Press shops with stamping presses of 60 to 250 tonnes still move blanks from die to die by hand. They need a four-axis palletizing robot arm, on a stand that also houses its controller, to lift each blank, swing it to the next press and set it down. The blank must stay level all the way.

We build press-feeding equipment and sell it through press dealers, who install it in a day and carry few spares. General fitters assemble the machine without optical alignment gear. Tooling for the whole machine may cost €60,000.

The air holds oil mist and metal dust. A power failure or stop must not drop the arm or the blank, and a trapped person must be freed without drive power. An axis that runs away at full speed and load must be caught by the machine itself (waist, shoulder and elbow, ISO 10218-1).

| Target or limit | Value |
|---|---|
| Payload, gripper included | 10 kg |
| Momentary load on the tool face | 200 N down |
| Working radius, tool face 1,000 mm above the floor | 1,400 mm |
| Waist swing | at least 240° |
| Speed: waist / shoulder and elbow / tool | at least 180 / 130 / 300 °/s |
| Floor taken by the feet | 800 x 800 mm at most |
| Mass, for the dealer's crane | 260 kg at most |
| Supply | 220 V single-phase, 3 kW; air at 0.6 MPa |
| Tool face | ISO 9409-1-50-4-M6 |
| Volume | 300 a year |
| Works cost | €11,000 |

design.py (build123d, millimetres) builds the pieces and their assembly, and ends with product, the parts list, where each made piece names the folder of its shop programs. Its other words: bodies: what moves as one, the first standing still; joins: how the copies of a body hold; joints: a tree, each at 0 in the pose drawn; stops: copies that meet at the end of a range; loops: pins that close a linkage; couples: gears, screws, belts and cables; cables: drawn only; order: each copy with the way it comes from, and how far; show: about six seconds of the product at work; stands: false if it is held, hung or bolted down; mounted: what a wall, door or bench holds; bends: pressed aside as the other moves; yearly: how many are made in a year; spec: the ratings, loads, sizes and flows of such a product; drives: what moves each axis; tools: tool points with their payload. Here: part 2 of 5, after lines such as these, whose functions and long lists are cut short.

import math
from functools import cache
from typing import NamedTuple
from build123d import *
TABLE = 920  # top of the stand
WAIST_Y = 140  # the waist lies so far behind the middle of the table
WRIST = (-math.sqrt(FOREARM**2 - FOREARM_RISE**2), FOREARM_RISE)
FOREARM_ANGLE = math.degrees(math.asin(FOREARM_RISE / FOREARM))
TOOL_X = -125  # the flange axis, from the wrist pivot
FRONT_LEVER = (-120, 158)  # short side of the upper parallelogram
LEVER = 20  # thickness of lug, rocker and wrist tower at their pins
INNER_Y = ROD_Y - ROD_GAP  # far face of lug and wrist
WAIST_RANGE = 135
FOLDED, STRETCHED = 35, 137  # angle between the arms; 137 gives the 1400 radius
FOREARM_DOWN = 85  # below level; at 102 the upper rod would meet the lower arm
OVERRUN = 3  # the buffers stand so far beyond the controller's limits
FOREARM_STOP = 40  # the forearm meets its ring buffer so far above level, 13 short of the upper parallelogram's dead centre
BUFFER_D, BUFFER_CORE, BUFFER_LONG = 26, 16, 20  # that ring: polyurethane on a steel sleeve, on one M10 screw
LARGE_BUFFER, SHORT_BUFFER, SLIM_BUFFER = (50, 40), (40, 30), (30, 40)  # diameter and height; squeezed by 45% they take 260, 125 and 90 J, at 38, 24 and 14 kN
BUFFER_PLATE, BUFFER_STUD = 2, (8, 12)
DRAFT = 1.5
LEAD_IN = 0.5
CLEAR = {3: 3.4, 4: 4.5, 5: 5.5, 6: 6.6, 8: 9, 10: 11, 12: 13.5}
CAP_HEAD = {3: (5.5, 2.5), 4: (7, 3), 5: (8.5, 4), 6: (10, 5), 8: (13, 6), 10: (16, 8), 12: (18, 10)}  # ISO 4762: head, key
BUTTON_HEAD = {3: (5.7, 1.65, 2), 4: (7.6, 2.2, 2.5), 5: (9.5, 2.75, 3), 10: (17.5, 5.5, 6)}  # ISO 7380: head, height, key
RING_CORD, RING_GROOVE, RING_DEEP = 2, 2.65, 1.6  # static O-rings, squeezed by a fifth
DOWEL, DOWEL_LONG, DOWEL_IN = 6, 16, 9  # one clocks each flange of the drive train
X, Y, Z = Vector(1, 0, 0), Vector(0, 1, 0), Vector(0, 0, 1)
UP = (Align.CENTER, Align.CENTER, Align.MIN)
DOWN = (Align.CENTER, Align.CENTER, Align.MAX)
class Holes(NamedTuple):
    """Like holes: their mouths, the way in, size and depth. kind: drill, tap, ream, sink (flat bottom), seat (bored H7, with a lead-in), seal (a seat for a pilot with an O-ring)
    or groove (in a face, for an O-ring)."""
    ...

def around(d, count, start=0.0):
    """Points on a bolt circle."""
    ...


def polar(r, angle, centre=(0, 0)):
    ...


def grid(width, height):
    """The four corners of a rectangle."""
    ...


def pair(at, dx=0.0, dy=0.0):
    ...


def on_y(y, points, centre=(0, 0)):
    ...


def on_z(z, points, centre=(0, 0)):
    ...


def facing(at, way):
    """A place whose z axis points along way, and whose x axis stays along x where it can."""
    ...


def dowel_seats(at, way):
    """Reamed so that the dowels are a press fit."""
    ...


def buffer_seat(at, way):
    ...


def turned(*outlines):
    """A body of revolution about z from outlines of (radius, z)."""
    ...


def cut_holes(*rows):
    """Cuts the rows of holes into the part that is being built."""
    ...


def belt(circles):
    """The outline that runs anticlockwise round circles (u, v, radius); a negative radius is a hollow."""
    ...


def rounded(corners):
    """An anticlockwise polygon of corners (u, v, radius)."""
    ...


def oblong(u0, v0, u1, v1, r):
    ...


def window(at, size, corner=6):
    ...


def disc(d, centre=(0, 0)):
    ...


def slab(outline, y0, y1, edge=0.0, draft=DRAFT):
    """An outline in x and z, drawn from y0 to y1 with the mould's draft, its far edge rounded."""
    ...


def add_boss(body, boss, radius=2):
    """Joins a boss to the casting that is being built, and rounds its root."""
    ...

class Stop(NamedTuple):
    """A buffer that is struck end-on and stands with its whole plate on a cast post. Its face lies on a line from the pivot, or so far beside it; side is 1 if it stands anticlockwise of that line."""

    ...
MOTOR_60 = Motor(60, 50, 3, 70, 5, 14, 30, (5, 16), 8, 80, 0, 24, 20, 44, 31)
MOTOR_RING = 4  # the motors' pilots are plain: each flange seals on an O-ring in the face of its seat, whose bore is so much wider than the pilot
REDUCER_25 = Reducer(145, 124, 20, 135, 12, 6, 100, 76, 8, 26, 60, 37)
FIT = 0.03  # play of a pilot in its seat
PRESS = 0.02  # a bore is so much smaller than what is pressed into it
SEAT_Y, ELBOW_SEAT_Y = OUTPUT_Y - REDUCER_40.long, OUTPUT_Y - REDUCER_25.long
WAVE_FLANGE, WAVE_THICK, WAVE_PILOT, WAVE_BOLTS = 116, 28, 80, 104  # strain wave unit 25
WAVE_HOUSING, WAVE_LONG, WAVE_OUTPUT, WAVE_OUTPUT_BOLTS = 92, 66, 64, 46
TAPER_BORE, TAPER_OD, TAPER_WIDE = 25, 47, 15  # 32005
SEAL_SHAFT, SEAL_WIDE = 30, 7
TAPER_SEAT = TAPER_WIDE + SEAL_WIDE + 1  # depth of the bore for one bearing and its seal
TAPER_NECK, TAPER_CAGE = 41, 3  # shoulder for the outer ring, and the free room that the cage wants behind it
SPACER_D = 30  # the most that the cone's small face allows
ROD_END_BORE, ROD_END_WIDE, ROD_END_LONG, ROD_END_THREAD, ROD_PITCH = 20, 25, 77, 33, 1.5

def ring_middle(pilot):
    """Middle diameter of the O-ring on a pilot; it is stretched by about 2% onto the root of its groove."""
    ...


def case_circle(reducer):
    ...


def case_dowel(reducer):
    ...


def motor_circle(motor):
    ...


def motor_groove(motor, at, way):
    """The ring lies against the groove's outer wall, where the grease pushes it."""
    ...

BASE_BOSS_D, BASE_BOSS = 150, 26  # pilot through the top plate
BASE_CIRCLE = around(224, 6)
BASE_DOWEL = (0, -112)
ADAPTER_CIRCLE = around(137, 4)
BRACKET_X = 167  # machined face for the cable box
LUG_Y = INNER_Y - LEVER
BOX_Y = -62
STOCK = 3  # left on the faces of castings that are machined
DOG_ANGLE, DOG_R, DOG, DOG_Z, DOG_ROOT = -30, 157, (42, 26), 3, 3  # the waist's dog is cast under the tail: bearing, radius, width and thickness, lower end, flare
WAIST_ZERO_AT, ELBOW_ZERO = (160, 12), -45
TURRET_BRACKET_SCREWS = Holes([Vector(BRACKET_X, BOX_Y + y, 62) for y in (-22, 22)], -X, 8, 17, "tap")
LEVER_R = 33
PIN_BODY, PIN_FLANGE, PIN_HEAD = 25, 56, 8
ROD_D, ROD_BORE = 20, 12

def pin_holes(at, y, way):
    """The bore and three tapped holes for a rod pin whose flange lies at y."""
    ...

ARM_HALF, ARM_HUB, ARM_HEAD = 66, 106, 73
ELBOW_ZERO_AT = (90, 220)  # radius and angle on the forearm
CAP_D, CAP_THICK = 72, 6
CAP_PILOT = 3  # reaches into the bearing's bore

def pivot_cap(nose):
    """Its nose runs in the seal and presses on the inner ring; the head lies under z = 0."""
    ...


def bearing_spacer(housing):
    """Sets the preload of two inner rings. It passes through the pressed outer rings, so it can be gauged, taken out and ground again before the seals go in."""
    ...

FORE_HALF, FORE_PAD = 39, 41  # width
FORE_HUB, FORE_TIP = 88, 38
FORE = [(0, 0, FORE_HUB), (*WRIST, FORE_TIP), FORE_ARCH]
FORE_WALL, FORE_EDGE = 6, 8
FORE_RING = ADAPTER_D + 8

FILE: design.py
FORE_ROOM = [(-622, 82, 8), (-622, 14, 8), (-500, 14, 600), (-330, -1, 600), (-200, -25, 400), (-92, -55, 8), (-80, -46, 8), (-88, 0, 80), (-74, 50, 40), (-52, 82, 8)]
PLATE, PLATE_THICK = (86, 54), 1.5
PLATE_AT = [(-517, 51), (-170, 50)]
PLATE_SCREWS = (74, 42)
PLATE_WINDOW, PLATE_WINDOW_CORNER = (70, 40), 14
PLATE_GLAND = 15  # from the middle of the plate, toward the nearer joint
TOP_WINDOW_X, TOP_WINDOW = -350, (56, 30)  # under the valve cover
HOOD_X = (-556, -198)
HOOD_FOOT, HOOD_HALF = 20, 36
HOOD_PAD, HOOD_PAD_DRAFT = FORE_HUB + 1, 1  # a flat bed for the cover's gasket
HOOD_SCREW_Y = 20
HOOD_CIRCLE = [(x, y) for x in (HOOD_X[0] - 12, HOOD_X[1] + 12) for y in (-HOOD_SCREW_Y, HOOD_SCREW_Y)]
REDUCER_ROOM = REDUCER_25.outside + 3
FORE_SEAT = Holes(on_y(-FORE_PAD, [(0, 0)]), Y, REDUCER_25.pilot, FORE_PAD + ELBOW_SEAT_Y, "seal", True)
FORE_ROOM_SINK = Holes(on_y(FORE_PAD, [(0, 0)]), -Y, REDUCER_ROOM, FORE_PAD - ELBOW_SEAT_Y, "sink")
FORE_SEAT_LEAD = Holes(on_y(ELBOW_SEAT_Y, [(0, 0)]), -Y, REDUCER_25.pilot, 2, "seal")
FORE_CASE_SCREWS = Holes(on_y(ELBOW_SEAT_Y, case_circle(REDUCER_25)), -Y, 6, 17, "tap")
FORE_ADAPTER_SCREWS = Holes(on_y(-FORE_PAD, ADAPTER_CIRCLE), Y, 6, 14, "tap")
FORE_NECK = Holes(on_y(-FORE_PAD, [WRIST]), Y, SPACER_D + 1, 2 * FORE_PAD, "sink", True)  # keeps the spacer in line until the shaft comes
FORE_TIP_SEATS = [Holes(on_y(-way.Y * FORE_PAD, [WRIST]), way, TAPER_OD - 2 * PRESS, TAPER_SEAT, "seat") for way in (Y, -Y)]
FORE_CAGE_ROOMS = [seat._replace(d=TAPER_NECK, depth=TAPER_SEAT + TAPER_CAGE + 2, kind="sink") for seat in FORE_TIP_SEATS]  # also for a puller's claws
FORE_PLATE_SCREWS = Holes([p for at in PLATE_AT for p in on_y(-FORE_PAD, grid(*PLATE_SCREWS), at)], Y, 4, FORE_PAD - FORE_HALF + FORE_WALL, "tap", True)
FORE_CLIP_HOLE = Holes(on_y(-FORE_HALF, [(-612, 45)]), Y, 6, FORE_WALL, "tap", True)
FORE_AIR_HOLES = Holes(on_y(-FORE_HALF, [(-336, 70), (-316, 70)]), Y, 10, FORE_WALL + 1, through=True)
FORE_HOOD_SCREWS = Holes(on_z(HOOD_PAD, HOOD_CIRCLE), -Z, 5, FORE_WALL + 5, "tap", True)
FORE_DOWEL = dowel_seats(on_y(ELBOW_SEAT_Y, case_dowel(REDUCER_25)), -Y)
FORE_ZERO = Holes(on_y(FORE_HALF, [polar(*ELBOW_ZERO_AT)]), -Y, 8, 2 * FORE_HALF, "ream", True)
FORE_FIXTURE = Holes(on_y(FORE_HALF, [(-505, 55), (-194, 58)]), -Y, 8, FORE_WALL, "ream", True)  # with the zero hole they locate and hold the casting on the mill
ROD_END_EYE = 23
FORE_STOP_ANGLE = math.degrees(math.atan2(FRONT_LEVER[1], FRONT_LEVER[0])) + FOREARM_STOP - FOREARM_ANGLE  # of the rocker's front pin, seen from the forearm
FORE_STOP_AT = polar(ROD_END_EYE + BUFFER_D / 2, FORE_STOP_ANGLE + 90, polar(math.hypot(*FRONT_LEVER), FORE_STOP_ANGLE))  # the upper rod's eye lands on this buffer
FORE_STOP_Y, FORE_STOP_PAD = 68, 34
FORE_STOP = buffer_seat(*on_y(FORE_STOP_Y, [FORE_STOP_AT]), -Y)
# Where its weight takes the forearm, the lower arm's flank meets one buffer as the elbow folds, and the wrist's tower another as the forearm hangs
FOLD_STOP = Stop((0, 0), 180 - FOREARM_ANGLE + FOLDED - OVERRUN, 100, 70, -1, SHORT_BUFFER, ARM_HALF)
TOWER_RIB_ANGLE = 117
DOWN_STOP = Stop(WRIST, TOWER_RIB_ANGLE - FOREARM_ANGLE - FOREARM_DOWN - OVERRUN, 95, 56, -1, SLIM_BUFFER)
FOLD_POST, DOWN_POST = 35, 25  # thickness; the first has a round back, which the upper rod's eye passes
FOLD_RIB, DOWN_RIB = 20, 8  # ribs inside the far wall lead each blow into back and belly
PLATE_HOLES = Holes(on_z(PLATE_THICK, grid(*PLATE_SCREWS)), -Z, CLEAR[4], PLATE_THICK, through=True)
FITTING_NECK, GROMMET = 25, 12  # M25 x 1.5, EN 60423


def forearm_body(stock=0.0):
    """The outside of the casting, parted at y = 0."""
    with BuildPart() as body:
        for way in (-1, 1):
            add(slab(belt(FORE), 0, way * FORE_HALF, FORE_EDGE))
            add(slab(oblong(HOOD_X[0] - HOOD_FOOT - 1, HOOD_PAD - 10, HOOD_X[1] + HOOD_FOOT + 1, HOOD_PAD, 1), 0, way * (HOOD_HALF + 1), draft=HOOD_PAD_DRAFT))
            add([slab(boss, way * FORE_HALF, way * (FORE_PAD + stock), draft=5) for boss in (disc(TAPER_OD + 10, WRIST), disc(FORE_RING))])
        for at in PLATE_AT:
            add_boss(body, slab(window(at, PLATE), 1 - FORE_HALF, -FORE_PAD - stock, draft=3))
        add_boss(body, slab(disc(FORE_STOP_PAD, FORE_STOP_AT), FORE_HALF - 1, FORE_STOP_Y + stock, draft=3))
        add_boss(body, DOWN_STOP.post(FORE_HALF - 1, DOWN_POST))
        add_boss(body, FOLD_STOP.post(FORE_HALF - 1, FOLD_POST, 19), 3)
    return body.part


def forearm_hollows(reach=FORE_PAD):
    """What the cores leave: the room in the beam with its three windows, and the two hub bores."""
    with BuildPart() as beam:
        for way in (-1, 1):
            add(slab(rounded(FORE_ROOM), 0, way * (FORE_HALF - FORE_WALL), 4))
        for at in PLATE_AT:
            add(slab(window(at, PLATE_WINDOW, PLATE_WINDOW_CORNER), 0, -reach, draft=DRAFT))
        with BuildSketch(Plane.XY.offset(FORE_HUB - 2 * FORE_WALL)):
            with Locations((TOP_WINDOW_X, 0)):
                Circle(TOP_WINDOW[1] / 2)
        extrude(amount=reach)
        for stop, deep in ((FOLD_STOP, FOLD_RIB), (DOWN_STOP, DOWN_RIB)):
            add(slab(stop.outline(-2 * FORE_HUB, FORE_HUB), FORE_HALF, FORE_HALF - FORE_WALL - deep, 2), mode=Mode.SUBTRACT)
    wide, narrow = REDUCER_ROOM / 2 - STOCK, REDUCER_25.pilot / 2 - STOCK
    with BuildPart() as hub:
        with Locations(facing((0, 0, 0), Y)):
            add(turned([(0, -reach), (narrow, -reach), (narrow, ELBOW_SEAT_Y + STOCK), (wide, ELBOW_SEAT_Y + STOCK), (wide, reach), (0, reach)]))
    with BuildPart() as tip:
        with Locations(facing(*on_y(0, [WRIST]), Y)):
            Cylinder(FORE_NECK.d / 2 - STOCK, 2 * reach)
    return beam.part, hub.part, tip.part


def make_forearm():
    with BuildPart() as arm:
        add(forearm_body())
        add(list(forearm_hollows()), mode=Mode.SUBTRACT)
        cut_holes(FORE_SEAT, FORE_ROOM_SINK, FORE_SEAT_LEAD, FORE_CASE_SCREWS, FORE_ADAPTER_SCREWS, FORE_NECK, *FORE_TIP_SEATS, *FORE_CAGE_ROOMS, FORE_PLATE_SCREWS, FORE_CLIP_HOLE,
                  FORE_AIR_HOLES, FORE_HOOD_SCREWS, FORE_DOWEL, FORE_ZERO, FORE_STOP, FOLD_STOP.seat, DOWN_STOP.seat, FORE_FIXTURE)
    return arm.part


def make_cable_plate():
    with BuildPart() as plate:
        with BuildSketch():
            RectangleRounded(*PLATE, 4)
            with Locations((PLATE_GLAND, 0)):
                Circle(FITTING_NECK / 2 + 0.2, mode=Mode.SUBTRACT)
        extrude(amount=PLATE_THICK)
        cut_holes(PLATE_HOLES)
    return plate.part


# ---------------------------------------------------------------- valve cover: a bent strap between two cheeks, on a gasket
GASKET = 6
SLEEVE_D, SLEEVE_LONG = 8, 4  # spacer sleeve for M5
HOOD_LOW = HOOD_PAD - round((HOOD_SCREW_Y - SLEEVE_D / 2) * math.tan(math.radians(HOOD_PAD_DRAFT)), 1) + SLEEVE_LONG  # the screws clamp on sleeves, and the foam is squeezed by a third
HOOD_TOP, HOOD_SHEET = 196, 1.5
HOOD_CHAMFER = (46, 32)
HOOD_BEND = 6
BEACON_X, BEACON_NECK = -283, 22
EJECTOR_AT, EJECTOR = (-430, 137), (42, 72, 50)
VALVE_AT, VALVE_SCREWS = (-328, 163), (35, 18)
HOOD_GROMMET, COIL_GROMMET = (-531, 109), (-360, 104)
HOOD_PATH = [(HOOD_X[0] - HOOD_FOOT, HOOD_LOW), (HOOD_X[0], HOOD_LOW), (HOOD_X[0], HOOD_TOP - HOOD_CHAMFER[1]), (HOOD_X[0] + HOOD_CHAMFER[0], HOOD_TOP),
             (HOOD_X[1] - HOOD_CHAMFER[0], HOOD_TOP), (HOOD_X[1], HOOD_TOP - HOOD_CHAMFER[1]), (HOOD_X[1], HOOD_LOW), (HOOD_X[1] + HOOD_FOOT, HOOD_LOW)]  # the strap's inner face
HOOD_HOLES = Holes(on_z(HOOD_LOW + HOOD_SHEET, HOOD_CIRCLE), -Z, CLEAR[5], HOOD_SHEET, through=True)
HOOD_FOOT_BEND = 1.5
VALVE_HOLES = Holes(on_y(-HOOD_HALF, [(-VALVE_SCREWS[0] / 2, 9), (VALVE_SCREWS[0] / 2, 9)], VALVE_AT), Y, CLEAR[3], HOOD_SHEET, through=True)


def bent(path, radii, thick):
    """The section of a strip whose right-hand face follows path, bent at the given inside radii."""
    points = [Vector(*p) for p in path]
    ways = [(b - a).normalized() for a, b in zip(points, points[1:])]
    left = [Vector(-w.Y, w.X) for w in ways]
    shifts = [left[0], *((a + b) / (1 + a.dot(b)) for a, b in zip(left, left[1:])), left[-1]]
    turns_left = [a.cross(b).Z > 0 for a, b in zip(ways, ways[1:])]
    with BuildSketch() as section:
        with BuildLine():
            Polyline(*points, *[p + s * thick for p, s in zip(points[::-1], shifts[::-1])], close=True)
        make_face()
        for p, s, r, is_left in zip(points[1:], shifts[1:], radii, turns_left):
            fillet(section.vertices().sort_by_distance(p)[0], r + thick * is_left)
            fillet(section.vertices().sort_by_distance(p + s * thick)[0], r + thick * (not is_left))
    return section.face()


HOOD_RADII = [HOOD_FOOT_BEND, *[HOOD_BEND] * 4, HOOD_FOOT_BEND]


def make_valve_cover():
    with BuildPart() as strap:
        add(slab(bent(HOOD_PATH, HOOD_RADII, HOOD_SHEET), -HOOD_HALF, HOOD_HALF, draft=0))
        cut_holes(HOOD_HOLES, Holes([Vector(BEACON_X, 0, HOOD_TOP + HOOD_SHEET)], -Z, BEACON_NECK + 0.4, HOOD_SHEET, through=True))
    return strap.part


def cheek_outline():
    return rounded([(*p, HOOD_BEND if p[1] > HOOD_LOW else 1) for p in HOOD_PATH[-2:0:-1]])


def make_far_cheek():
    with BuildPart() as cheek:
        add(slab(cheek_outline(), HOOD_HALF, HOOD_HALF - HOOD_SHEET, draft=0))
    return cheek.part


def make_near_cheek():
    with BuildPart() as cheek:
        with BuildSketch(Plane.XZ.offset(HOOD_HALF)):
            add(cheek_outline())
            with Locations(EJECTOR_AT):
                Rectangle(EJECTOR[0] - 3.8, EJECTOR[1] - 3.8, mode=Mode.SUBTRACT)
            with Locations(HOOD_GROMMET, COIL_GROMMET):
                Circle(GROMMET / 2, mode=Mode.SUBTRACT)
        extrude(amount=-HOOD_SHEET)
        cut_holes(VALVE_HOLES)
    return cheek.part


def make_cover_gasket():
    with BuildPart() as gasket:
        with BuildSketch(Plane.XY.offset(HOOD_LOW - GASKET)):
            with Locations((sum(HOOD_X) / 2, 0)):
                RectangleRounded(HOOD_X[1] - HOOD_X[0] + 2 * HOOD_FOOT, 2 * HOOD_HALF + 1, 3)
                RectangleRounded(HOOD_X[1] - HOOD_X[0] - 16, 2 * HOOD_HALF - 24, 3, mode=Mode.SUBTRACT)
            with Locations(*HOOD_CIRCLE):
                Circle(SLEEVE_D / 2, mode=Mode.SUBTRACT)
        extrude(amount=GASKET)
    return gasket.part


# ---------------------------------------------------------------- wrist
WRIST_MID = INNER_Y - LEVER / 2  # the tower's middle, where the mould parts
WRIST_TOP, WRIST_LOW, WRIST_FRONT = -34, -83, TOOL_X - 70
WRIST_SEAT = -79  # the underside is milled flat here, for the reducer's flange
WRIST_MOTOR_Z = -46
WRIST_GAP = FORE_PAD + STOCK  # the fork stays as cast
WRIST_CHEEK = INNER_Y - 2  # as cast, beside the machined bosses
WRIST_BLOCK = [(WRIST_FRONT + 8, WRIST_TOP - 8, 8), (WRIST_FRONT + 8, WRIST_LOW + 8, 8), (-70, WRIST_LOW + 24, 24), (0, 0, FORE_TIP), (-70, WRIST_TOP + 30, -30)]
WRIST_TOWER = [(*FRONT_LEVER, LEVER_R), (WRIST_FRONT + 12, WRIST_TOP - 12, 10), (-64, WRIST_TOP - 14, 12), (0, 0, FORE_TIP - 3), (-2, 68, -30)]
WRIST_WINDOW = [(-116, 126, 11), (-168, -26, 10), (-84, -26, 10), (-44, 10, 14)]
TOWER_RIB, TOWER_RIB_Y = (74, 0, 160, 14, 3), (42, WRIST_CHEEK)  # along the tower's rear edge; the slim buffer meets it
WRIST_FORK = 46  # the fork's floor, from the pivot
WRIST_CORNER = 46  # the near front corner is round
SHAFT_LONG = INNER_Y + FORE_PAD - TAPER_SEAT + TAPER_WIDE - CAP_PILOT - 1
WRIST_CAP_NOSE = INNER_Y - FORE_PAD + TAPER_SEAT - TAPER_WIDE
WRIST_CAP_GAP = 0.5  # its head stands clear of the cheek, so that its nose presses on the bearing
TOOL = (TOOL_X, 0)
WRIST_PIVOT = [Holes(on_y(-way.Y * INNER_Y, [(0, 0)]), way, SEAL_SHAFT, INNER_Y - WRIST_GAP, "seat", True) for way in (Y, -Y)]
WRIST_MOTOR_ROOM = (69, 10)  # a square pocket: side and corner
WRIST_MOTOR_SEAT = Holes(on_z(WRIST_MOTOR_Z, [TOOL]), -Z, MOTOR_60.pilot, WRIST_MOTOR_Z - WRIST_SEAT, "seat", True)
WRIST_MOTOR_GROOVE = motor_groove(MOTOR_60, WRIST_MOTOR_SEAT.at, -Z)
WRIST_MOTOR_SCREWS = Holes(on_z(WRIST_MOTOR_Z, motor_circle(MOTOR_60), TOOL), -Z, 5, 12, "tap")
WRIST_WAVE_SEAT = Holes(on_z(WRIST_SEAT, [TOOL]), Z, WAVE_PILOT, 7, "seal")
WRIST_WAVE_SCREWS = Holes(on_z(WRIST_SEAT, around(WAVE_BOLTS, 8, 22.5), TOOL), Z, 5, 14, "tap")
WRIST_GREASE_Z = -56
WRIST_NIPPLE = Holes(on_y(-WRIST_CHEEK, [(TOOL_X, WRIST_GREASE_Z)]), Y, 6, 10, "tap")
WRIST_GREASE = Holes(WRIST_NIPPLE.at, Y, 5, WRIST_CHEEK - MOTOR_60.pilot / 2 + 2, through=True)
WRIST_VENT = Holes(on_y(WRIST_CHEEK, [(TOOL_X, WRIST_GREASE_Z)]), -Y, 8, 10, "tap", fine=1)
WRIST_VENT_WAY = WRIST_GREASE._replace(at=WRIST_VENT.at, way=-Y)
WRIST_DOWEL = dowel_seats(on_z(WRIST_SEAT, around(WAVE_BOLTS, 1), TOOL), Z)
FLANGE_ZERO_R = 63
WRIST_ZERO = Holes(on_z(WRIST_SEAT, around(2 * FLANGE_ZERO_R, 1), TOOL), Z, 6, 8, "ream")
WRIST_UNION = Holes(on_z(WRIST_SEAT, [(-70, -46)]), Z, 4, 9, "tap")  # holds the vacuum line's coupling
SHAFT_END = Holes([Vector(0, 0, SHAFT_LONG)], -Z, 10, 22, "tap")
HUB_D, HUB_BORE, HUB_THICK = 104, 24, 12
HUB_TOP = WRIST_SEAT - WAVE_LONG  # the reducer's output face
HUB_BOLTS = 86
HUB_CIRCLE = around(HUB_BOLTS, 6, 30)
DISC_D, DISC_THICK = 230, 10
TOOL_Z = HUB_TOP - HUB_THICK - DISC_THICK
HUB_PILOT, HUB_RECESS = 60, 2
HUB_SCREWS = Holes(on_z(-HUB_THICK - HUB_RECESS, around(WAVE_OUTPUT_BOLTS, 6)), Z, CLEAR[6], HUB_THICK + HUB_RECESS, through=True)
HUB_SINKS = Holes(HUB_SCREWS.at, Z, 11, 6.5, "sink")
HUB_DISC_SCREWS = Holes(on_z(-HUB_THICK, HUB_CIRCLE), Z, 6, HUB_THICK + HUB_RECESS, "tap", True)
OUTPUT_DOWEL, DISC_DOWEL = around(WAVE_OUTPUT_BOLTS, 1, 90), around(HUB_BOLTS, 1)
HUB_DOWELS = [Holes(on_z(-HUB_THICK - HUB_RECESS, OUTPUT_DOWEL), Z, DOWEL - PRESS, HUB_THICK + HUB_RECESS, "ream", True), dowel_seats(on_z(-HUB_THICK, DISC_DOWEL), Z)]
DISC_SCREWS = Holes(on_z(0, HUB_CIRCLE), Z, CLEAR[6], DISC_THICK, through=True)
DISC_SINKS = Holes(DISC_SCREWS.at, Z, 11, 6.5, "sink")
DISC_RECESS = 31.5  # the tool face is ISO 9409-1-50-4-M6
DISC_TOOL_SCREWS = Holes(on_z(0, around(50, 4, 45)), Z, 6, DISC_THICK - HUB_RECESS, "tap", True)
DISC_TOOL_PIN = Holes(on_z(0, around(50, 1)), Z, 6, DISC_THICK - HUB_RECESS, "ream", True)
DISC_BAR_SCREWS = Holes(on_z(0, around(200, 8, 22.5)), Z, 6, DISC_THICK, "tap", True)  # for the bars that carry the suction cups
DISC_PINS = Holes(on_z(0, [*DISC_DOWEL, *around(2 * FLANGE_ZERO_R, 1)]), Z, DOWEL, DISC_THICK, "ream", True)  # its dowel, and the pin that zeroes the flange


def wrist_body(stock=0.0):
    """The outside of the casting with the fork's gap still filled."""
    with BuildPart() as body:
        for face in (WRIST_CHEEK, -WRIST_CHEEK):
            add(slab(belt(WRIST_BLOCK), WRIST_MID, face, 3, 1))
        with BuildSketch(Plane.XY.offset(WRIST_LOW - 5)):
            with Locations((WRIST_FRONT, -WRIST_CHEEK)):
                Rectangle(2 * WRIST_CORNER + 2, 2 * WRIST_CORNER)
                with Locations((WRIST_CORNER + 1, WRIST_CORNER)):
                    Circle(WRIST_CORNER, mode=Mode.SUBTRACT)
        extrude(amount=WRIST_TOP - WRIST_LOW + 10, mode=Mode.SUBTRACT)
        for way in (-1, 1):
            face = WRIST_MID + way * (WRIST_CHEEK - WRIST_MID)
            add(slab(belt(WRIST_TOWER), WRIST_MID, face, 3, 3))
            add(slab(rounded(WRIST_WINDOW), face, WRIST_MID, draft=3), mode=Mode.SUBTRACT)
            add(slab(disc(PIN_FLANGE + 4, FRONT_LEVER), WRIST_MID, WRIST_MID + way * (LEVER / 2 + stock), draft=3))
            add(slab(oblong(*TOWER_RIB).rotate(Axis.Z, TOWER_RIB_ANGLE), WRIST_MID, TOWER_RIB_Y[way > 0], 1))
            add(slab(disc(CAP_D - 8), way * WRIST_CHEEK, way * (INNER_Y + stock), draft=5))
    return body.part


def wrist_hollow(reach=FORE_TIP + 4):
    """The core between the cheeks."""
    with BuildPart() as gap:
        with BuildSketch(Plane.XY.offset(WRIST_LOW - reach + FORE_TIP)):
            add(oblong(-WRIST_FORK, -WRIST_GAP, reach + 10, WRIST_GAP, 5))
        extrude(amount=2 * reach - FORE_TIP - WRIST_LOW)
    return gap.part


def make_wrist_body():
    with BuildPart() as wrist:
        add(wrist_body())
        add(wrist_hollow(), mode=Mode.SUBTRACT)
        split(bisect_by=Plane.XY.offset(WRIST_SEAT))
        with BuildSketch(Plane.XY.offset(WRIST_MOTOR_Z)):
            with Locations(TOOL):
                RectangleRounded(WRIST_MOTOR_ROOM[0], *WRIST_MOTOR_ROOM)
        extrude(amount=WRIST_TOP + 1 - WRIST_MOTOR_Z, mode=Mode.SUBTRACT)
        cut_holes(*WRIST_PIVOT, *pin_holes(FRONT_LEVER, LUG_Y, Y), WRIST_MOTOR_SEAT, WRIST_MOTOR_GROOVE, WRIST_MOTOR_SCREWS, WRIST_WAVE_SEAT, WRIST_WAVE_SCREWS,
                  WRIST_GREASE, WRIST_NIPPLE, WRIST_VENT_WAY, WRIST_VENT, WRIST_DOWEL, WRIST_ZERO, WRIST_UNION)
    return wrist.part


def make_wrist_shaft():
    """The head lies under z = 0, on the near cheek, in which the shaft is a press fit."""
    head, tight, seal, journal, c = CAP_D / 2, SEAL_SHAFT / 2 + PRESS, (SEAL_SHAFT - FIT) / 2, (TAPER_BORE - 0.01) / 2, LEAD_IN
    cheek = INNER_Y - WRIST_GAP
    with BuildPart() as shaft:
        add(turned([(0, -CAP_THICK), (head - 1, -CAP_THICK), (head, 1 - CAP_THICK), (head, 0), (tight, 0), (tight, cheek - 1), (seal, cheek), (seal, WRIST_CAP_NOSE - c),
                    (seal - c, WRIST_CAP_NOSE), (journal, WRIST_CAP_NOSE), (journal, SHAFT_LONG - c), (journal - c, SHAFT_LONG), (0, SHAFT_LONG)]))
        cut_holes(SHAFT_END)
    return shaft.part


def make_wrist_spacer():
    return bearing_spacer(2 * FORE_PAD)


def make_wrist_cap():
    return pivot_cap(WRIST_CAP_NOSE + WRIST_CAP_GAP)


def make_tool_hub():
    """Seats on the reducer's output at z = 0, and centres the disc by its spigot."""
    rim, seat, pilot, c = HUB_D / 2, WAVE_OUTPUT / 2, (HUB_PILOT - FIT) / 2, LEAD_IN
    with BuildPart() as hub:
        add(turned([(HUB_BORE / 2, 0), (seat, 0), (seat, HUB_RECESS - c), (seat + c, HUB_RECESS), (rim - 1, HUB_RECESS), (rim, HUB_RECESS - 1), (rim, -HUB_THICK), (pilot, -HUB_THICK),
                    (pilot, c - HUB_THICK - HUB_RECESS), (pilot - c, -HUB_THICK - HUB_RECESS), (HUB_BORE / 2, -HUB_THICK - HUB_RECESS)]))
        cut_holes(HUB_SCREWS, HUB_SINKS, HUB_DISC_SCREWS, *HUB_DOWELS)
    return hub.part


def make_tool_disc():
    """The tool face is z = 0."""
    rim, seat, bore, c = DISC_D / 2, HUB_PILOT / 2, DISC_RECESS / 2, LEAD_IN
    with BuildPart() as plate:
        add(turned([(bore + c, 0), (rim - 1, 0), (rim, 1), (rim, DISC_THICK - 1), (rim - 1, DISC_THICK), (seat + c, DISC_THICK), (seat, DISC_THICK - c),
                    (seat, DISC_THICK - HUB_RECESS), (bore, DISC_THICK - HUB_RECESS), (bore, c)]))
        cut_holes(DISC_SCREWS, DISC_SINKS, DISC_TOOL_SCREWS, DISC_TOOL_PIN, DISC_BAR_SCREWS, DISC_PINS)
    return plate.part


# ---------------------------------------------------------------- cable box on the turret
BOX_X, BOX_WIDE, BOX_Z, BOX_SHEET = (195, 268), 76, (103, 388), 2
BOX_GLAND_Z = 347
CONDUIT_NECK, PANEL_NECK = 40, 22
BRACKET_THICK, BRACKET_WIDE, BRACKET_LOW = 5, 80, 46
BRACKET_PATH = [(BRACKET_X + BRACKET_THICK, BRACKET_LOW), (BRACKET_X + BRACKET_THICK, BOX_Z[0] - BRACKET_THICK), (BOX_X[1] + 2, BOX_Z[0] - BRACKET_THICK)]
BRACKET_BEND = 6

BRACKET_HOLES = Holes(TURRET_BRACKET_SCREWS.at, X, CLEAR[8], BRACKET_THICK, through=True)
BOX_CLIP_AT = (214, 232)  # x, z of the hose's clip on the near wall
BOX_CLIP_HOLE = Holes([Vector(-BOX_WIDE / 2, BOX_CLIP_AT[1] - BOX_Z[0], BOX_CLIP_AT[0] - BOX_X[1])], X, CLEAR[5], BOX_SHEET, through=True)
# The buttons that lift the three brakes are on the far wall. They turn with the turret, so whoever holds one stands behind the arm, which falls away forward
BOX_BUTTONS = Holes([Vector(BOX_WIDE / 2, 47 + 45 * k, -38) for k in range(3)], -X, PANEL_NECK + 0.4, BOX_SHEET, through=True)


def channel(width, depth, thick):
    """Section of a sheet whose outer face is v = 0, with both edges bent down at an inside radius of one thickness."""
    half = width / 2 - thick
    return bent([(-half, -depth), (-half, -thick), (half, -thick), (half, -depth)], [thick, thick], thick)


def make_cable_box():
    """The back wall's outer face is z = 0; y runs up from the bracket."""
    deep, high, t = BOX_X[1] - BOX_X[0], BOX_Z[1] - BOX_Z[0], BOX_SHEET
    with BuildPart() as box:
        extrude(Plane.XZ * channel(BOX_WIDE, deep, t), amount=high - 2 * t, dir=Y)
        extrude(Plane.YZ * bent([(high - 4 * t, -t), (high - t, -t), (high - t, -deep)], [t], t), amount=BOX_WIDE / 2 - 2 * t, both=True)
        with Locations((0, BOX_GLAND_Z - BOX_Z[0])):
            Hole(CONDUIT_NECK / 2 + 0.2, t)
        cut_holes(BOX_CLIP_HOLE, BOX_BUTTONS)
    return box.part


def make_box_bracket():
    with BuildPart() as bracket:
        add(slab(bent(BRACKET_PATH, [BRACKET_BEND], BRACKET_THICK), BOX_Y - BRACKET_WIDE / 2, BOX_Y + BRACKET_WIDE / 2, draft=0))
        cut_holes(BRACKET_HOLES)
    return bracket.part


# ---------------------------------------------------------------- stand
STAND = 600
TUBE, TUBE_WALL, TUBE_R = 50, 2.5, 5
TOP_PLATE = 15
FOOT, FOOT_THICK, FOOT_OUT = (100, 140), 20, 15  # FOOT_OUT: its middle lies so far outside the leg's
ANCHOR_SLOT = (18, 22)  # for an M16 floor anchor
JACK_Y, JACK_LONG = -30, 45
LOW_RAIL, LOW_RAIL_Z = 40, 85
SPAN = STAND - 2 * TUBE
POST = (STAND - TUBE) / 2
RAIL_Z = TABLE - TOP_PLATE - TUBE / 2
LEG_TOP = TABLE - TOP_PLATE - TUBE
SKIN = 1.5
CABINET_LOW, FLOOR_Z = 440, 452
WALL_X = STAND / 2 - TUBE_R  # outer face of the side panels
DOOR_GAP, DOOR_DEEP, DOOR_FACE = 2, 20, -STAND / 2 - 1
DOOR_Z = (457, 852)
DOOR_PIVOT = (-290, 467)  # y, z
DOOR_STOP = (25, 3)  # a frame behind the door: width, thickness
DOOR_SEAL, DOOR_SEAL_GAP = (8, 8), 6  # foam all round it, and what the latches squeeze it to
OPENING, OPENING_MID = (SPAN, LEG_TOP - FLOOR_Z), (LEG_TOP + FLOOR_Z) / 2
STAY_AT, DOOR_STUDS = (234, 800), [(-212, 767), (212, 767), (-150, 510)]  # x, z on that frame, and on the door: two stays and its earth
STUD_LONG, STUD_FLANGE = 16, 1
FRICTION_D, FRICTION_THICK, DISC_SPRING = 16, 1, (0.9, 1.25, 1)  # at each pivot; the spring's thickness, free and fitted height: 750 N and 1.7 N m
PIVOT_SLEEVE = 2 * FRICTION_THICK + SKIN + DISC_SPRING[2]
RIVET_HOLE, RIVET_HEAD, RIVET_THREAD = 7, 1, (-4, -9.5)  # blind rivet nuts M5 give the tubes their threads
LATCH_X, LATCH_Z, LATCH_NECK, LATCH_PEG = 126, 812, 19, (50, 10)
FAN, FAN_SCREWS, FAN_BORE, FAN_DEEP, FAN_HOLE = 120, 105, 115, 25, 4.3
FANS_AT = [(-18, 739), (-18, 575)]  # y, z on the right panel
PRESS_PLUG_AT, PRESS_PLUG, PRESS_PLUG_SCREWS = (-160, 796), (110, 62), (96, 48)
CONDUIT_AT = (169, 801)
# The cabinet stands inside the guard, so nothing on it can start the robot: the reset is on the operator's station outside, which plugs in here.
# All places on the rear wall are as seen from behind
STOP_AT, SWITCH_AT, REGULATOR_AT = [(-210, z) for z in (805, 675, 570)]
STATION_AT, PENDANT_AT, MAINS_AT, AIR_AT = [(-150, z) for z in (745, 665, 615, 500)]
REGULATOR_SCREWS = 56
HATCH_AT, HATCH = (65, 652), (310, 340)  # service window in the rear wall
BACK_PANEL, BACK_SEAL, BACK_SLEEVE = (366, 372), (10, 4), 2  # the nuts clamp on sleeves, and the foam is squeezed by a quarter
BACK_STUDS = [(HATCH_AT[0] + x, HATCH_AT[1] + z) for x in (-174, 174) for z in (-150, 0, 150)]
VENTS_AT = [(150, 739), (150, 575)]  # in the back panel, beside the drives
# The backplate stands on the left wall, within reach from the door and from the hatch; its places are y, z
BACKPLATE, BACKPLATE_THICK, BACKPLATE_Z = (470, 340), 5, 650
STANDOFF, STANDOFF_D = 12, 8.7
BACKPLATE_X = STANDOFF + BACKPLATE_THICK - WALL_X  # its front face
STANDOFFS_AT = [(y, BACKPLATE_Z + z) for y, z in grid(BACKPLATE[0] - 24, BACKPLATE[1] - 24)]
KEYHOLE = (12, 14)  # the plate hangs on its upper screws while the lower ones are started: eye, drop
LOW_ROW = 570
DRIVES_AT, DRIVE, DRIVE_SCREWS = [(y, LOW_ROW) for y in (-182, -120, -58, 4)], (52, 170, 150), 158
CONTROLLER_AT = (66, LOW_ROW)
SUPPLY_RAIL_AT, SUPPLIES_X, SUPPLY = (110, 752), (14, 59), (40, 125, 113)
BOARD_AT, BOARD, BOARD_SCREWS, BOARD_THICK, BOARD_LIFT = (156, LOW_ROW), (110, 160), (100, 150), 1.6, 12
BOARD_TERMINALS = {"elbow": (-36, -72), "shoulder": (-18, -72), "waist": (0, -72), "battery": (18, -72), "supply": (36, -72), "free": (-18, -19), "enable": (-18, -4),
                   "arm": (-28, 72), "press": (20, 72), "controller": (47, 28)}  # middles of its connectors
RAIL_AT, RAIL_LONG, RAIL_SCREWS = (-110, 772), 190, 176
FILTER_AT, FILTER_SCREWS = (-165, 692), 96
BATTERY_AT, BATTERY_SCREWS = (-58, 692), 66
EARTH_BAR_AT, EARTH_BAR_SCREWS, EARTH_WAYS, EARTH_PITCH = (70, 672), 128, 10, 11
EARTH_AT = (-150, -150)
BRAKE_BATTERY_AT, BRAKE_BATTERY, BRAKE_BATTERY_SCREWS = (150, -120), (125, 130, 52), 142  # on the cabinet's floor, under the arm's leads and beside the waist motor's way in
# The dog runs into a block of polyurethane at either end of the waist's range: 370 J in 33 of stroke, at 31 kN, which two dowels take into the table
WAIST_BUFFER, WAIST_BUFFER_PLATE, WAIST_BUFFER_BORE = (50, 30, 70), 4, 14
BLOCK_HIGH, BLOCK_BACK = 25, (216, 50)  # the stop block is drawn about the waist's axis, along x; its outer corner
BLOCK = Rot(0, 0, DOG_ANGLE + 180)
BLOCK_ANGLE = 180 - WAIST_RANGE - OVERRUN  # of the dog as it meets a buffer
BLOCK_SEAT = [polar(DOG[1] / 2 + WAIST_BUFFER[2] + WAIST_BUFFER_PLATE, BLOCK_ANGLE - 90, polar(DOG_R + k * (WAIST_BUFFER[0] / 2 + 4), BLOCK_ANGLE)) for k in (-1, 0, 1)]
BLOCK_BUFFERS = [Holes([Vector(BLOCK_SEAT[1][0], side * BLOCK_SEAT[1][1], WAIST_BUFFER[1] / 2 + 1)], Vector(polar(1, side * (BLOCK_ANGLE - 90))), 8, 14, "tap") for side in (-1, 1)]
BLOCK_HOLES = Holes(on_z(BLOCK_HIGH, [(168, 0), (200, 0)]), -Z, CLEAR[10], BLOCK_HIGH, through=True)
BLOCK_SINKS = Holes(BLOCK_HOLES.at, -Z, 18, 8, "sink")
BLOCK_PINS = Holes(on_z(BLOCK_HIGH, pair((200, 0), dy=82)), -Z, 12, BLOCK_HIGH, "ream", True)
JACK_HOLE = Holes([Vector(0, JACK_Y, FOOT_THICK)], -Z, 12, FOOT_THICK, "tap", True)
FOOT_HOLE = Holes([Vector(38, 52, FOOT_THICK)], -Z, 8, FOOT_THICK, through=True)
TOP_SCREWS = Holes(on_z(TOP_PLATE, BASE_CIRCLE, (0, WAIST_Y)), -Z, CLEAR[12], TOP_PLATE, through=True)
TOP_PIN = Holes(on_z(TOP_PLATE, [BASE_DOWEL], (0, WAIST_Y)), -Z, 8, TOP_PLATE, "ream", True)
ON_TABLE = Pos(0, WAIST_Y, TOP_PLATE - BLOCK_HIGH) * BLOCK
TOP_BLOCK_SCREWS = Holes([(ON_TABLE * Pos(p)).position for p in BLOCK_HOLES.at], -Z, 10, TOP_PLATE, "tap", True)
TOP_BLOCK_PINS = Holes([(ON_TABLE * Pos(p)).position for p in BLOCK_PINS.at], -Z, BLOCK_PINS.d - PRESS, TOP_PLATE, "ream", True)
TOP_ZERO = Holes(on_z(TOP_PLATE, [WAIST_ZERO_AT], (0, WAIST_Y)), -Z, 8, 9, "ream", spare=0.5)
PRESS_PLUG_HOLES = Holes(on_z(0, grid(*PRESS_PLUG_SCREWS), PRESS_PLUG_AT), -Z, CLEAR[3], SKIN, through=True)
REGULATOR_HOLES = Holes(on_z(0, [(-REGULATOR_SCREWS / 2, 0), (REGULATOR_SCREWS / 2, 0)], REGULATOR_AT), -Z, CLEAR[5], SKIN, through=True)
BACK_HOLES = Holes(on_z(0, BACK_STUDS), -Z, CLEAR[6], SKIN, through=True)
FLOOR_BATTERY = Holes(on_z(0, pair(BRAKE_BATTERY_AT, dy=BRAKE_BATTERY_SCREWS)), -Z, CLEAR[4], SKIN, through=True)
LEFT_STANDOFFS = Holes(on_z(0, STANDOFFS_AT), -Z, STANDOFF_D, SKIN, through=True)
PLATE_FIXINGS = Holes(on_z(0, STANDOFFS_AT), -Z, CLEAR[6], BACKPLATE_THICK, through=True)
PLATE_DRIVES = Holes(on_z(0, [p for at in (*DRIVES_AT, CONTROLLER_AT) for p in pair(at, dy=DRIVE_SCREWS)]), -Z, 4, BACKPLATE_THICK, "tap", True)
PLATE_SMALL = Holes(on_z(0, [*pair(FILTER_AT, FILTER_SCREWS), *pair(BATTERY_AT, BATTERY_SCREWS), *pair(EARTH_BAR_AT, EARTH_BAR_SCREWS)]), -Z, 4, BACKPLATE_THICK, "tap", True)
PLATE_RAILS = Holes(on_z(0, [*pair(RAIL_AT, RAIL_SCREWS), *pair(SUPPLY_RAIL_AT, RAIL_SCREWS)]), -Z, 4, BACKPLATE_THICK, "tap", True)
PLATE_BOARD = Holes(on_z(-BACKPLATE_THICK, grid(*BOARD_SCREWS), BOARD_AT), Z, 4.2, BACKPLATE_THICK, through=True)


def front_leg_holes(side):
    """For the door's pivot."""
    return Holes([Vector(-side * TUBE / 2, DOOR_PIVOT[0] + POST, DOOR_PIVOT[1] - FOOT_THICK)], X * side, RIVET_HOLE, TUBE_WALL, through=True)


def tube(length, height=TUBE, *holes):
    with BuildPart() as part:
        with BuildSketch():
            RectangleRounded(TUBE, height, TUBE_R)
            RectangleRounded(TUBE - 2 * TUBE_WALL, height - 2 * TUBE_WALL, TUBE_R - TUBE_WALL, mode=Mode.SUBTRACT)
        extrude(amount=length)
        cut_holes(*holes)
    return part.part


def make_left_leg():
    return tube(LEG_TOP - FOOT_THICK, TUBE, front_leg_holes(-1))


def make_right_leg():
    return tube(LEG_TOP - FOOT_THICK, TUBE, front_leg_holes(1))


def make_rear_leg():
    return tube(LEG_TOP - FOOT_THICK)


def make_long_rail():
    return tube(STAND)


def make_short_rail():
    return tube(SPAN)


def make_low_rail():
    return tube(SPAN, LOW_RAIL)


def make_foot():
    with BuildPart() as foot:
        with BuildSketch():
            RectangleRounded(*FOOT, 3)
            with Locations((0, -FOOT[1] / 2)):
                SlotOverall(2 * ANCHOR_SLOT[1], ANCHOR_SLOT[0], rotation=90, mode=Mode.SUBTRACT)
        extrude(amount=FOOT_THICK)
        cut_holes(JACK_HOLE, FOOT_HOLE)
    return foot.part


def make_top_plate():
    with BuildPart() as plate:
        with BuildSketch():
            RectangleRounded(STAND, STAND, 3)
            with Locations((0, WAIST_Y)):
                Circle(BASE_BOSS_D / 2 + 0.3, mode=Mode.SUBTRACT)
        extrude(amount=TOP_PLATE)
        cut_holes(TOP_SCREWS, TOP_PIN, TOP_BLOCK_SCREWS, TOP_BLOCK_PINS, TOP_ZERO)
    return plate.part


def make_stop_block():
    """A buffer stands on each of its slanted flanks."""
    half = [BLOCK_BACK, BLOCK_SEAT[2], BLOCK_SEAT[0]]
    with BuildPart() as block:
        with BuildSketch():
            add(rounded([*[(u, v, 3) for u, v in half], *[(u, -v, 3) for u, v in half[::-1]]]))
        extrude(amount=BLOCK_HIGH)
        cut_holes(BLOCK_HOLES, BLOCK_SINKS, BLOCK_PINS, *BLOCK_BUFFERS)
    return block.part


def make_cabinet_floor():
    """Its top face is z = 0; the front flange is the door's sill."""
    with BuildPart() as floor:
        extrude(Plane.YZ * channel(STAND, FLOOR_Z - CABINET_LOW, SKIN), amount=SPAN / 2, both=True)
        Box(2 * (WALL_X - SKIN), SPAN, SKIN, align=DOWN)
        with Locations(EARTH_AT):
            Hole(CLEAR[6] / 2, SKIN)
        cut_holes(FLOOR_BATTERY)
    return floor.part


def side_panel(rounds, windows, *holes, low=CABINET_LOW):
    """The outer face is z = 0, and y is the height above the floor."""
    with BuildPart() as panel:
        with BuildSketch():
            with Locations((0, (low + LEG_TOP) / 2)):
                Rectangle(SPAN, LEG_TOP - low)
            for at, d in rounds:
                with Locations(at):
                    Circle(d / 2, mode=Mode.SUBTRACT)
            for at, size in windows:
                with Locations(at):
                    RectangleRounded(*size, 2, mode=Mode.SUBTRACT)
        extrude(amount=-SKIN)
        cut_holes(*holes)
    return panel.part


def fan_openings(centres):
    return [(at, FAN_BORE) for at in centres] + [((at[0] + u, at[1] + v), CLEAR[5]) for at in centres for u, v in grid(FAN_SCREWS, FAN_SCREWS)]


def make_right_panel():
    return side_panel([*fan_openings(FANS_AT), (CONDUIT_AT, CONDUIT_NECK + 0.4)], [(PRESS_PLUG_AT, (PRESS_PLUG[0] - 26, PRESS_PLUG[1] - 26))], PRESS_PLUG_HOLES)


def make_left_panel():
    return side_panel([], [], LEFT_STANDOFFS)


def make_rear_wall():
    necks = [(at, PANEL_NECK + 0.4) for at in (STOP_AT, SWITCH_AT, STATION_AT, PENDANT_AT, MAINS_AT)]
    return side_panel([*necks, (AIR_AT, GROMMET)], [(HATCH_AT, HATCH)], REGULATOR_HOLES, low=FLOOR_Z)


def make_back_panel():
    """Shuts the hatch; it carries only the vents, and hangs on its studs while the nuts are off."""
    with BuildPart() as panel:
        with BuildSketch():
            with Locations(HATCH_AT):
                RectangleRounded(*BACK_PANEL, 4)
            for at, d in fan_openings(VENTS_AT):
                with Locations(at):
                    Circle(d / 2, mode=Mode.SUBTRACT)
        extrude(amount=-SKIN)
        cut_holes(BACK_HOLES)
    return panel.part


def keyhole():
    slot, (eye, drop) = CLEAR[6] / 2, KEYHOLE
    return belt([(0, 0, slot), (-slot - 3, 7.5 - drop, -3), (0, -drop, eye / 2), (slot + 3, 7.5 - drop, -3)])


def make_backplate():
    with BuildPart() as plate:
        with BuildSketch():
            with Locations((0, BACKPLATE_Z)):
                RectangleRounded(*BACKPLATE, 4)
            with Locations(*STANDOFFS_AT[::2]):
                Circle(CLEAR[6] / 2, mode=Mode.SUBTRACT)
            with Locations(*STANDOFFS_AT[1::2]):
                add(keyhole(), mode=Mode.SUBTRACT)
        extrude(amount=-BACKPLATE_THICK)
        cut_holes(PLATE_DRIVES, PLATE_SMALL, PLATE_RAILS, PLATE_BOARD)
    return plate.part


DOOR = (SPAN - 2 * DOOR_GAP, DOOR_Z[1] - DOOR_Z[0])
DOOR_MID = sum(DOOR_Z) / 2
DOOR_HOLES = [*[((x, LATCH_Z - DOOR_MID), LATCH_NECK + 0.4) for x in (-LATCH_X, LATCH_X)], *[((x, LATCH_Z - LATCH_PEG[0] - DOOR_MID), LATCH_PEG[1] + 0.4) for x in (-LATCH_X, LATCH_X)]]
DOOR_PIVOTS = [Holes([Vector(side * DOOR[0] / 2, DOOR_PIVOT[1] - DOOR_MID, DOOR_FACE - DOOR_PIVOT[0])], -X * side, SLEEVE_D + 0.3, SKIN, through=True) for side in (-1, 1)]


def make_door():
    """A tray about its middle, the outer face on z = 0; it drops open on two pivots."""
    with BuildPart() as door:
        extrude(Plane.XZ * channel(DOOR[0], DOOR_DEEP, SKIN), amount=DOOR[1] / 2 - 2 * SKIN, both=True)
        extrude(Plane.YZ * channel(DOOR[1], DOOR_DEEP, SKIN), amount=DOOR[0] / 2 - 2 * SKIN, both=True)
        for at, d in DOOR_HOLES:
            with Locations(at):
                Hole(d / 2, SKIN)
        cut_holes(*DOOR_PIVOTS)
    return door.part


def border(size, wide, thick):
    """A rectangular frame of this outside size."""
    with BuildPart() as frame:
        with BuildSketch():
            Rectangle(*size)
            RectangleRounded(size[0] - 2 * wide, size[1] - 2 * wide, 3, mode=Mode.SUBTRACT)
        extrude(amount=thick)
    return frame.part


def make_door_stop():
    return border(OPENING, *DOOR_STOP)


def make_io_board():
    """Switches the three brakes, the valve and the beacon, releases the press, and reads vacuum switch, press and brake supply."""
    with BuildPart() as board:
        with BuildSketch():
            Rectangle(*BOARD)
            with Locations(*grid(*BOARD_SCREWS)):
                Circle(1.6, mode=Mode.SUBTRACT)
        extrude(amount=BOARD_THICK)
    return board.part


# ---------------------------------------------------------------- standard parts
def socket(key, z, depth):
    """Sinks a hexagon socket from z into the part that is being built."""
    add(Solid.extrude(Face(Wire.make_polygon(on_z(z, around(key / math.cos(math.pi / 6), 6)))), -Z * depth), mode=Mode.SUBTRACT)


def hexagon(flats, z0, z1):
    add(Solid.extrude(Face(Wire.make_polygon(on_z(z0, around(flats / math.cos(math.pi / 6), 6)))), Z * (z1 - z0)))


def shank(d, length):
    return [(0, -length), (d / 2 - 0.4, -length), (d / 2, 0.4 - length), (d / 2, 0)]


@cache
def cap_screw(d, length):
    head, key = CAP_HEAD[d]
    with BuildPart() as screw:
        add(turned([*shank(d, length), (head / 2, 0), (head / 2, 0.9 * d), (head / 2 - 0.1 * d, d), (0, d)]))
        socket(key, d, 0.55 * d)
    return screw.part


@cache
def button_screw(d, length):
    head, high, key = BUTTON_HEAD[d]
    with BuildPart() as screw:
        add(turned([*shank(d, length), (head / 2, 0), (head / 2, 0.15 * high), (0.42 * head, 0.55 * high), (0.65 * key, high), (0, high)]))
        socket(key, high, 0.6 * high)
    return screw.part


@cache
def nut(d, flats, high):
    with BuildPart() as part:
        hexagon(flats, 0, high)
        Hole(d / 2)
    return part.part


@cache
def ring(bore, outside, low, high):
    return turned([(bore / 2, low), (outside / 2, low), (outside / 2, high), (bore / 2, high)])


@cache
def dowel(d, length):
    return turned([(0, 0), (d / 2 - 0.6, 0), (d / 2, 0.6), (d / 2, length - 0.6), (d / 2 - 0.6, length), (0, length)])


@cache
def o_ring(pilot):
    with BuildPart() as cord:
        Torus(ring_middle(pilot) / 2, RING_CORD / 2)
    return cord.part


@cache
def motor_ring(motor):
    with BuildPart() as cord:
        Torus((motor.pilot + MOTOR_RING + RING_CORD) / 2, RING_CORD / 2)
    return cord.part


@cache
def grommet(hole):
    bore, rim = hole / 2 - 2, hole / 2 + 2.5
    return turned([(bore, 2), (rim - 1, 2), (rim, 0), (hole / 2, 0), (hole / 2, -SKIN), (rim, -SKIN), (rim - 1, -SKIN - 2), (bore, -SKIN - 2)])


def make_air_bush():
    r = FORE_AIR_HOLES.d / 2  # its ribs are drawn as the hole presses them flat
    return turned([(r - 1.5, 1.5), (r + 1, 1.5), (r + 2, 0), (r + 0.04, 0), (r + 0.04, -FORE_WALL), (r - 0.5, -FORE_WALL - 1), (r - 1.5, -FORE_WALL - 1)])


def make_sleeve(long=SLEEVE_LONG):
    return ring(5.3, SLEEVE_D, 0, long)


def make_disc_spring():
    """DIN 2093 A 16, its rim on z = 0, pressed from its free height to the fitted one."""
    bore, rim, (thick, _, fitted) = SLEEVE_D / 2 + 0.1, FRICTION_D / 2, DISC_SPRING
    return turned([(rim, 0), (rim, thick), (bore, fitted), (bore, fitted - thick)])


def make_earth_lug():
    with BuildPart() as lug:
        add(ring(6.4, 11, 0, 0.8))
        with Locations((0, 8.5, 0)):
            Box(5, 8, 0.8, align=UP)
        with Locations(facing((0, 11, 2.5), Y)):
            Cylinder(2.4, 8, align=UP)
    return lug.part


def make_rivet_nut():
    """M5, as set: the head seats on z = 0, and the neck is folded to a collar behind the tube's wall."""
    r, collar, (start, end) = RIVET_HOLE / 2, 4.7, RIVET_THREAD
    return turned([(2.8, RIVET_HEAD), (5, RIVET_HEAD), (5, 0), (r, 0), (r, -TUBE_WALL), (collar, -TUBE_WALL), (collar, start), (r, start), (r, end + 0.4), (r - 0.4, end),
                   (2.5, end), (2.5, start), (2.8, start)])


def make_weld_stud():
    """M5, ISO 13918 PT."""
    return turned([(0, 0), (3.25, 0), (3.25, STUD_FLANGE), (2.25, STUD_FLANGE), (2.25, 2), (2.5, 2), (2.5, STUD_LONG - 0.5), (2, STUD_LONG), (0, STUD_LONG)])


@cache
def locking_nut(d, flats, metal, high):
    """ISO 10511, with its nylon collar on top."""
    with BuildPart() as part:
        hexagon(flats, 0, metal)
        Cylinder(0.45 * flats, high, align=UP)
        Hole(d / 2)
    return part.part


def make_jack_screw():
    with BuildPart() as screw:
        add(turned([*shank(12, JACK_LONG), (0, 0)]))
        hexagon(18, 0, 7.5)
    return screw.part


def make_grease_plug():
    with BuildPart() as plug:
        add(turned([*shank(16, 12), (10.5, 0), (10.5, 3), (0, 3)]))
        socket(8, 3, 7.5)
    return plug.part


def make_vent_plug():
    with BuildPart() as plug:  # its thread is a taper that seals
        add(turned([*shank(8, 8), (0, 0)]))
        socket(4, 0, 4)
    return plug.part


def make_grease_nipple():
    with BuildPart() as nipple:
        add(turned([*shank(6, 5.5), (3, 3), (2.2, 5), (3.2, 7.5), (2, 10), (0, 10)]))
        hexagon(7, 0, 3)
    return nipple.part


@cache
def buffer_pad(d, high):
    with BuildPart() as pad:
        with Locations((0, 0, BUFFER_PLATE)):
            Cylinder(d / 2, high, align=UP)
        fillet(pad.edges().sort_by(Axis.Z)[-1], 2)
    return pad.part


@cache
def buffer_foot(d):
    return turned([*shank(*BUFFER_STUD), (d / 2, 0), (d / 2, BUFFER_PLATE), (0, BUFFER_PLATE)])


def make_waist_buffer():
    with BuildPart() as pad:
        with Locations((0, 0, WAIST_BUFFER_PLATE)):
            Box(*WAIST_BUFFER, align=UP)
        fillet(pad.edges().group_by(Axis.Z)[-1], 2)
        Hole(WAIST_BUFFER_BORE / 2)
    return pad.part


def make_waist_buffer_foot():
    with BuildPart() as plate:
        Box(*WAIST_BUFFER[:2], WAIST_BUFFER_PLATE, align=UP)
        Hole(CLEAR[8] / 2)
    return plate.part


def make_tube_plug():
    with BuildPart() as plug:  # its ribs are drawn as the tube presses them flat
        with BuildSketch():
            RectangleRounded(TUBE, TUBE, TUBE_R)
        extrude(amount=5)
        fillet(plug.faces().sort_by(Axis.Z)[-1].edges(), 2)
        with BuildSketch():
            RectangleRounded(TUBE - 2 * TUBE_WALL + 0.08, TUBE - 2 * TUBE_WALL + 0.08, TUBE_R - TUBE_WALL + 0.04)
            Rectangle(TUBE - 10, TUBE - 10, mode=Mode.SUBTRACT)
        extrude(amount=-17)
    return plug.part


def make_taper_outer_ring():
    """32005; the ring's back lies on z = 0."""
    return turned([(18.8, 0), (TAPER_OD / 2 - 0.6, 0), (TAPER_OD / 2, 0.6), (TAPER_OD / 2, 11.5), (22.1, 11.5)])


def make_taper_inner_ring():
    """With its rollers, drawn as their envelope; the ring's back lies on z = 15."""
    return turned([(TAPER_BORE / 2, 0), (15, 0), (15, 2), (19.33, 2), (22.06, 11.5), (18.5, 12.4), (18.5, TAPER_WIDE), (TAPER_BORE / 2 + 0.6, TAPER_WIDE), (TAPER_BORE / 2, TAPER_WIDE - 0.6)])


def make_shaft_seal():
    """30 x 47 x 7, the air side on z = 0."""
    r, rim = SEAL_SHAFT / 2, TAPER_OD / 2
    return turned([(rim - 0.6, 0), (rim, 0.7), (rim, 6.3), (rim - 0.6, SEAL_WIDE), (rim - 2.2, SEAL_WIDE), (rim - 2.4, 2), (r + 2.2, 2), (r + 2.5, 6.2), (r + 1.6, 6.6), (r, 5), (r + 1.5, 0)])


def make_rod_end():
    """M20 x 1.5, female: the ball's bore runs along y, the shank points to -z."""
    with BuildPart() as body:
        Cylinder(ROD_END_EYE, 18, rotation=(90, 0, 0))
        fillet(body.edges().filter_by(GeomType.CIRCLE), 2.5)
        with Locations((0, 0, -ROD_END_LONG)):
            add(turned([(ROD_D / 2, 0), (13.75, 0), (13.75, 42), (8.5, 57), (0, 57), (0, ROD_END_THREAD), (ROD_D / 2, ROD_END_THREAD)]))
            add(nut(ROD_D, 30, 10))
        Sphere(17.5, mode=Mode.SUBTRACT)
    return body.part


def make_rod_end_ball():
    with BuildPart() as ball:
        Sphere(17.47)
        Box(40, ROD_END_WIDE, 40, mode=Mode.INTERSECT)
        Cylinder(ROD_END_BORE / 2, ROD_END_WIDE, rotation=(90, 0, 0), mode=Mode.SUBTRACT)
    return ball.part


# ---------------------------------------------------------------- servo motors: flange face on z = 0, shaft toward +z, sockets toward +x
TAIL_SHAFT, SOCKET_LONG, SMALL_SOCKET = 12, 10, 16
END_SCREW_DEEP = 13


def groove(radius, middle):
    """An O-ring's groove in a pilot, for an outline that runs toward +z."""
    return [(radius, middle - RING_GROOVE / 2), (radius - RING_DEEP, middle - RING_GROOVE / 2), (radius - RING_DEEP, middle + RING_GROOVE / 2), (radius, middle + RING_GROOVE / 2)]


def motor_section(m, inset=0):
    """The square body, with its corners cut back for the screws."""
    reach = m.bolts / 2 / math.sqrt(2) - CAP_HEAD[m.screw][0] / 2 - 1.5
    with BuildSketch() as section:
        Rectangle(m.frame - 2 * inset, m.frame - 2 * inset)
        with Locations(*grid(2 * reach + m.frame, 2 * reach + m.frame)):
            RectangleRounded(m.frame, m.frame, m.screw, mode=Mode.SUBTRACT)
    return section.sketch


def power_socket(m):
    return Vector(m.frame / 2 + 0.8 * m.socket - 8, 0, -m.socket_z)


def encoder_socket(m):
    return Vector(m.encoder_x, 0, -m.stator - m.brake - m.encoder / 2)


def add_socket(at, d, root):
    """A threaded socket that points along x, on a block that reaches in to x = root."""
    with Locations(facing(at, X)):
        Box(d + 6, d + 6, at.X - root, align=DOWN)
        Cylinder(d / 2, SOCKET_LONG, align=UP)


@cache
def motor_stator(m):
    pilot, rotor = (m.pilot - FIT) / 2, m.frame / 4 + 0.5
    with BuildPart() as stator:
        with BuildSketch():
            RectangleRounded(m.frame, m.frame, m.frame / 12)
            with Locations(*motor_circle(m)):
                Circle(CLEAR[m.screw] / 2, mode=Mode.SUBTRACT)
        extrude(amount=-m.flange)
        extrude(Pos(0, 0, -m.flange) * motor_section(m, 1), amount=m.flange - m.stator)
        add(turned([(0, 0), (pilot, 0), (pilot, m.pilot_high - 0.5), (pilot - 0.5, m.pilot_high), (0, m.pilot_high)]))
        add_socket(power_socket(m), m.socket, m.frame / 2 - 2)
        add(turned([(0, m.pilot_high), (m.shaft / 2 + 0.04, m.pilot_high), (m.shaft / 2 + 0.04, -m.flange), (rotor, -m.flange), (rotor, 10 - m.stator),
                    (TAIL_SHAFT / 2 + 0.04, 10 - m.stator), (TAIL_SHAFT / 2 + 0.04, -m.stator), (0, -m.stator)]), mode=Mode.SUBTRACT)
    return stator.part


@cache
def motor_brake(m):
    with BuildPart() as brake:
        extrude(Pos(0, 0, -m.stator) * motor_section(m, 2), amount=-m.brake)
        fillet(brake.faces().sort_by(Axis.Z)[0].edges(), 2)
        with Locations(*[facing(at, -Z) for at in on_z(-m.stator - m.brake, around(0.78 * m.frame, 4, 45))]):  # the screws of its cap
            add(cap_screw(m.screw // 2 + 1, 8))
        with Locations((0, 0, -m.stator)):
            Cylinder(m.frame / 4 + 0.5, 8, align=DOWN, mode=Mode.SUBTRACT)
        Hole(TAIL_SHAFT / 2 + 1)
    return brake.part


@cache
def motor_encoder(m):
    back, r = -m.stator - m.brake, max(0.3 * m.frame, 24)
    with BuildPart() as encoder:
        with Locations((0, 0, back)):
            Cylinder(r, m.encoder, align=DOWN)
        fillet(encoder.edges().group_by(Axis.Z)[0], 4)
        add_socket(encoder_socket(m), SMALL_SOCKET, r - 8)
        with Locations((0, 0, back)):
            Cylinder(r - 9, m.encoder - 4, align=DOWN, mode=Mode.SUBTRACT)
    return encoder.part


def key_middle(m):
    return m.stub - 2 - m.key[1] / 2


@cache
def motor_key(m):
    """Form A, half sunk in the shaft."""
    with BuildPart() as key:
        with BuildSketch(Plane.YZ.offset(m.shaft / 2 - m.key[0] / 2 - 0.5)):
            with Locations((0, key_middle(m))):
                SlotOverall(m.key[1], m.key[0], rotation=90)
        extrude(amount=m.key[0])
    return key.part
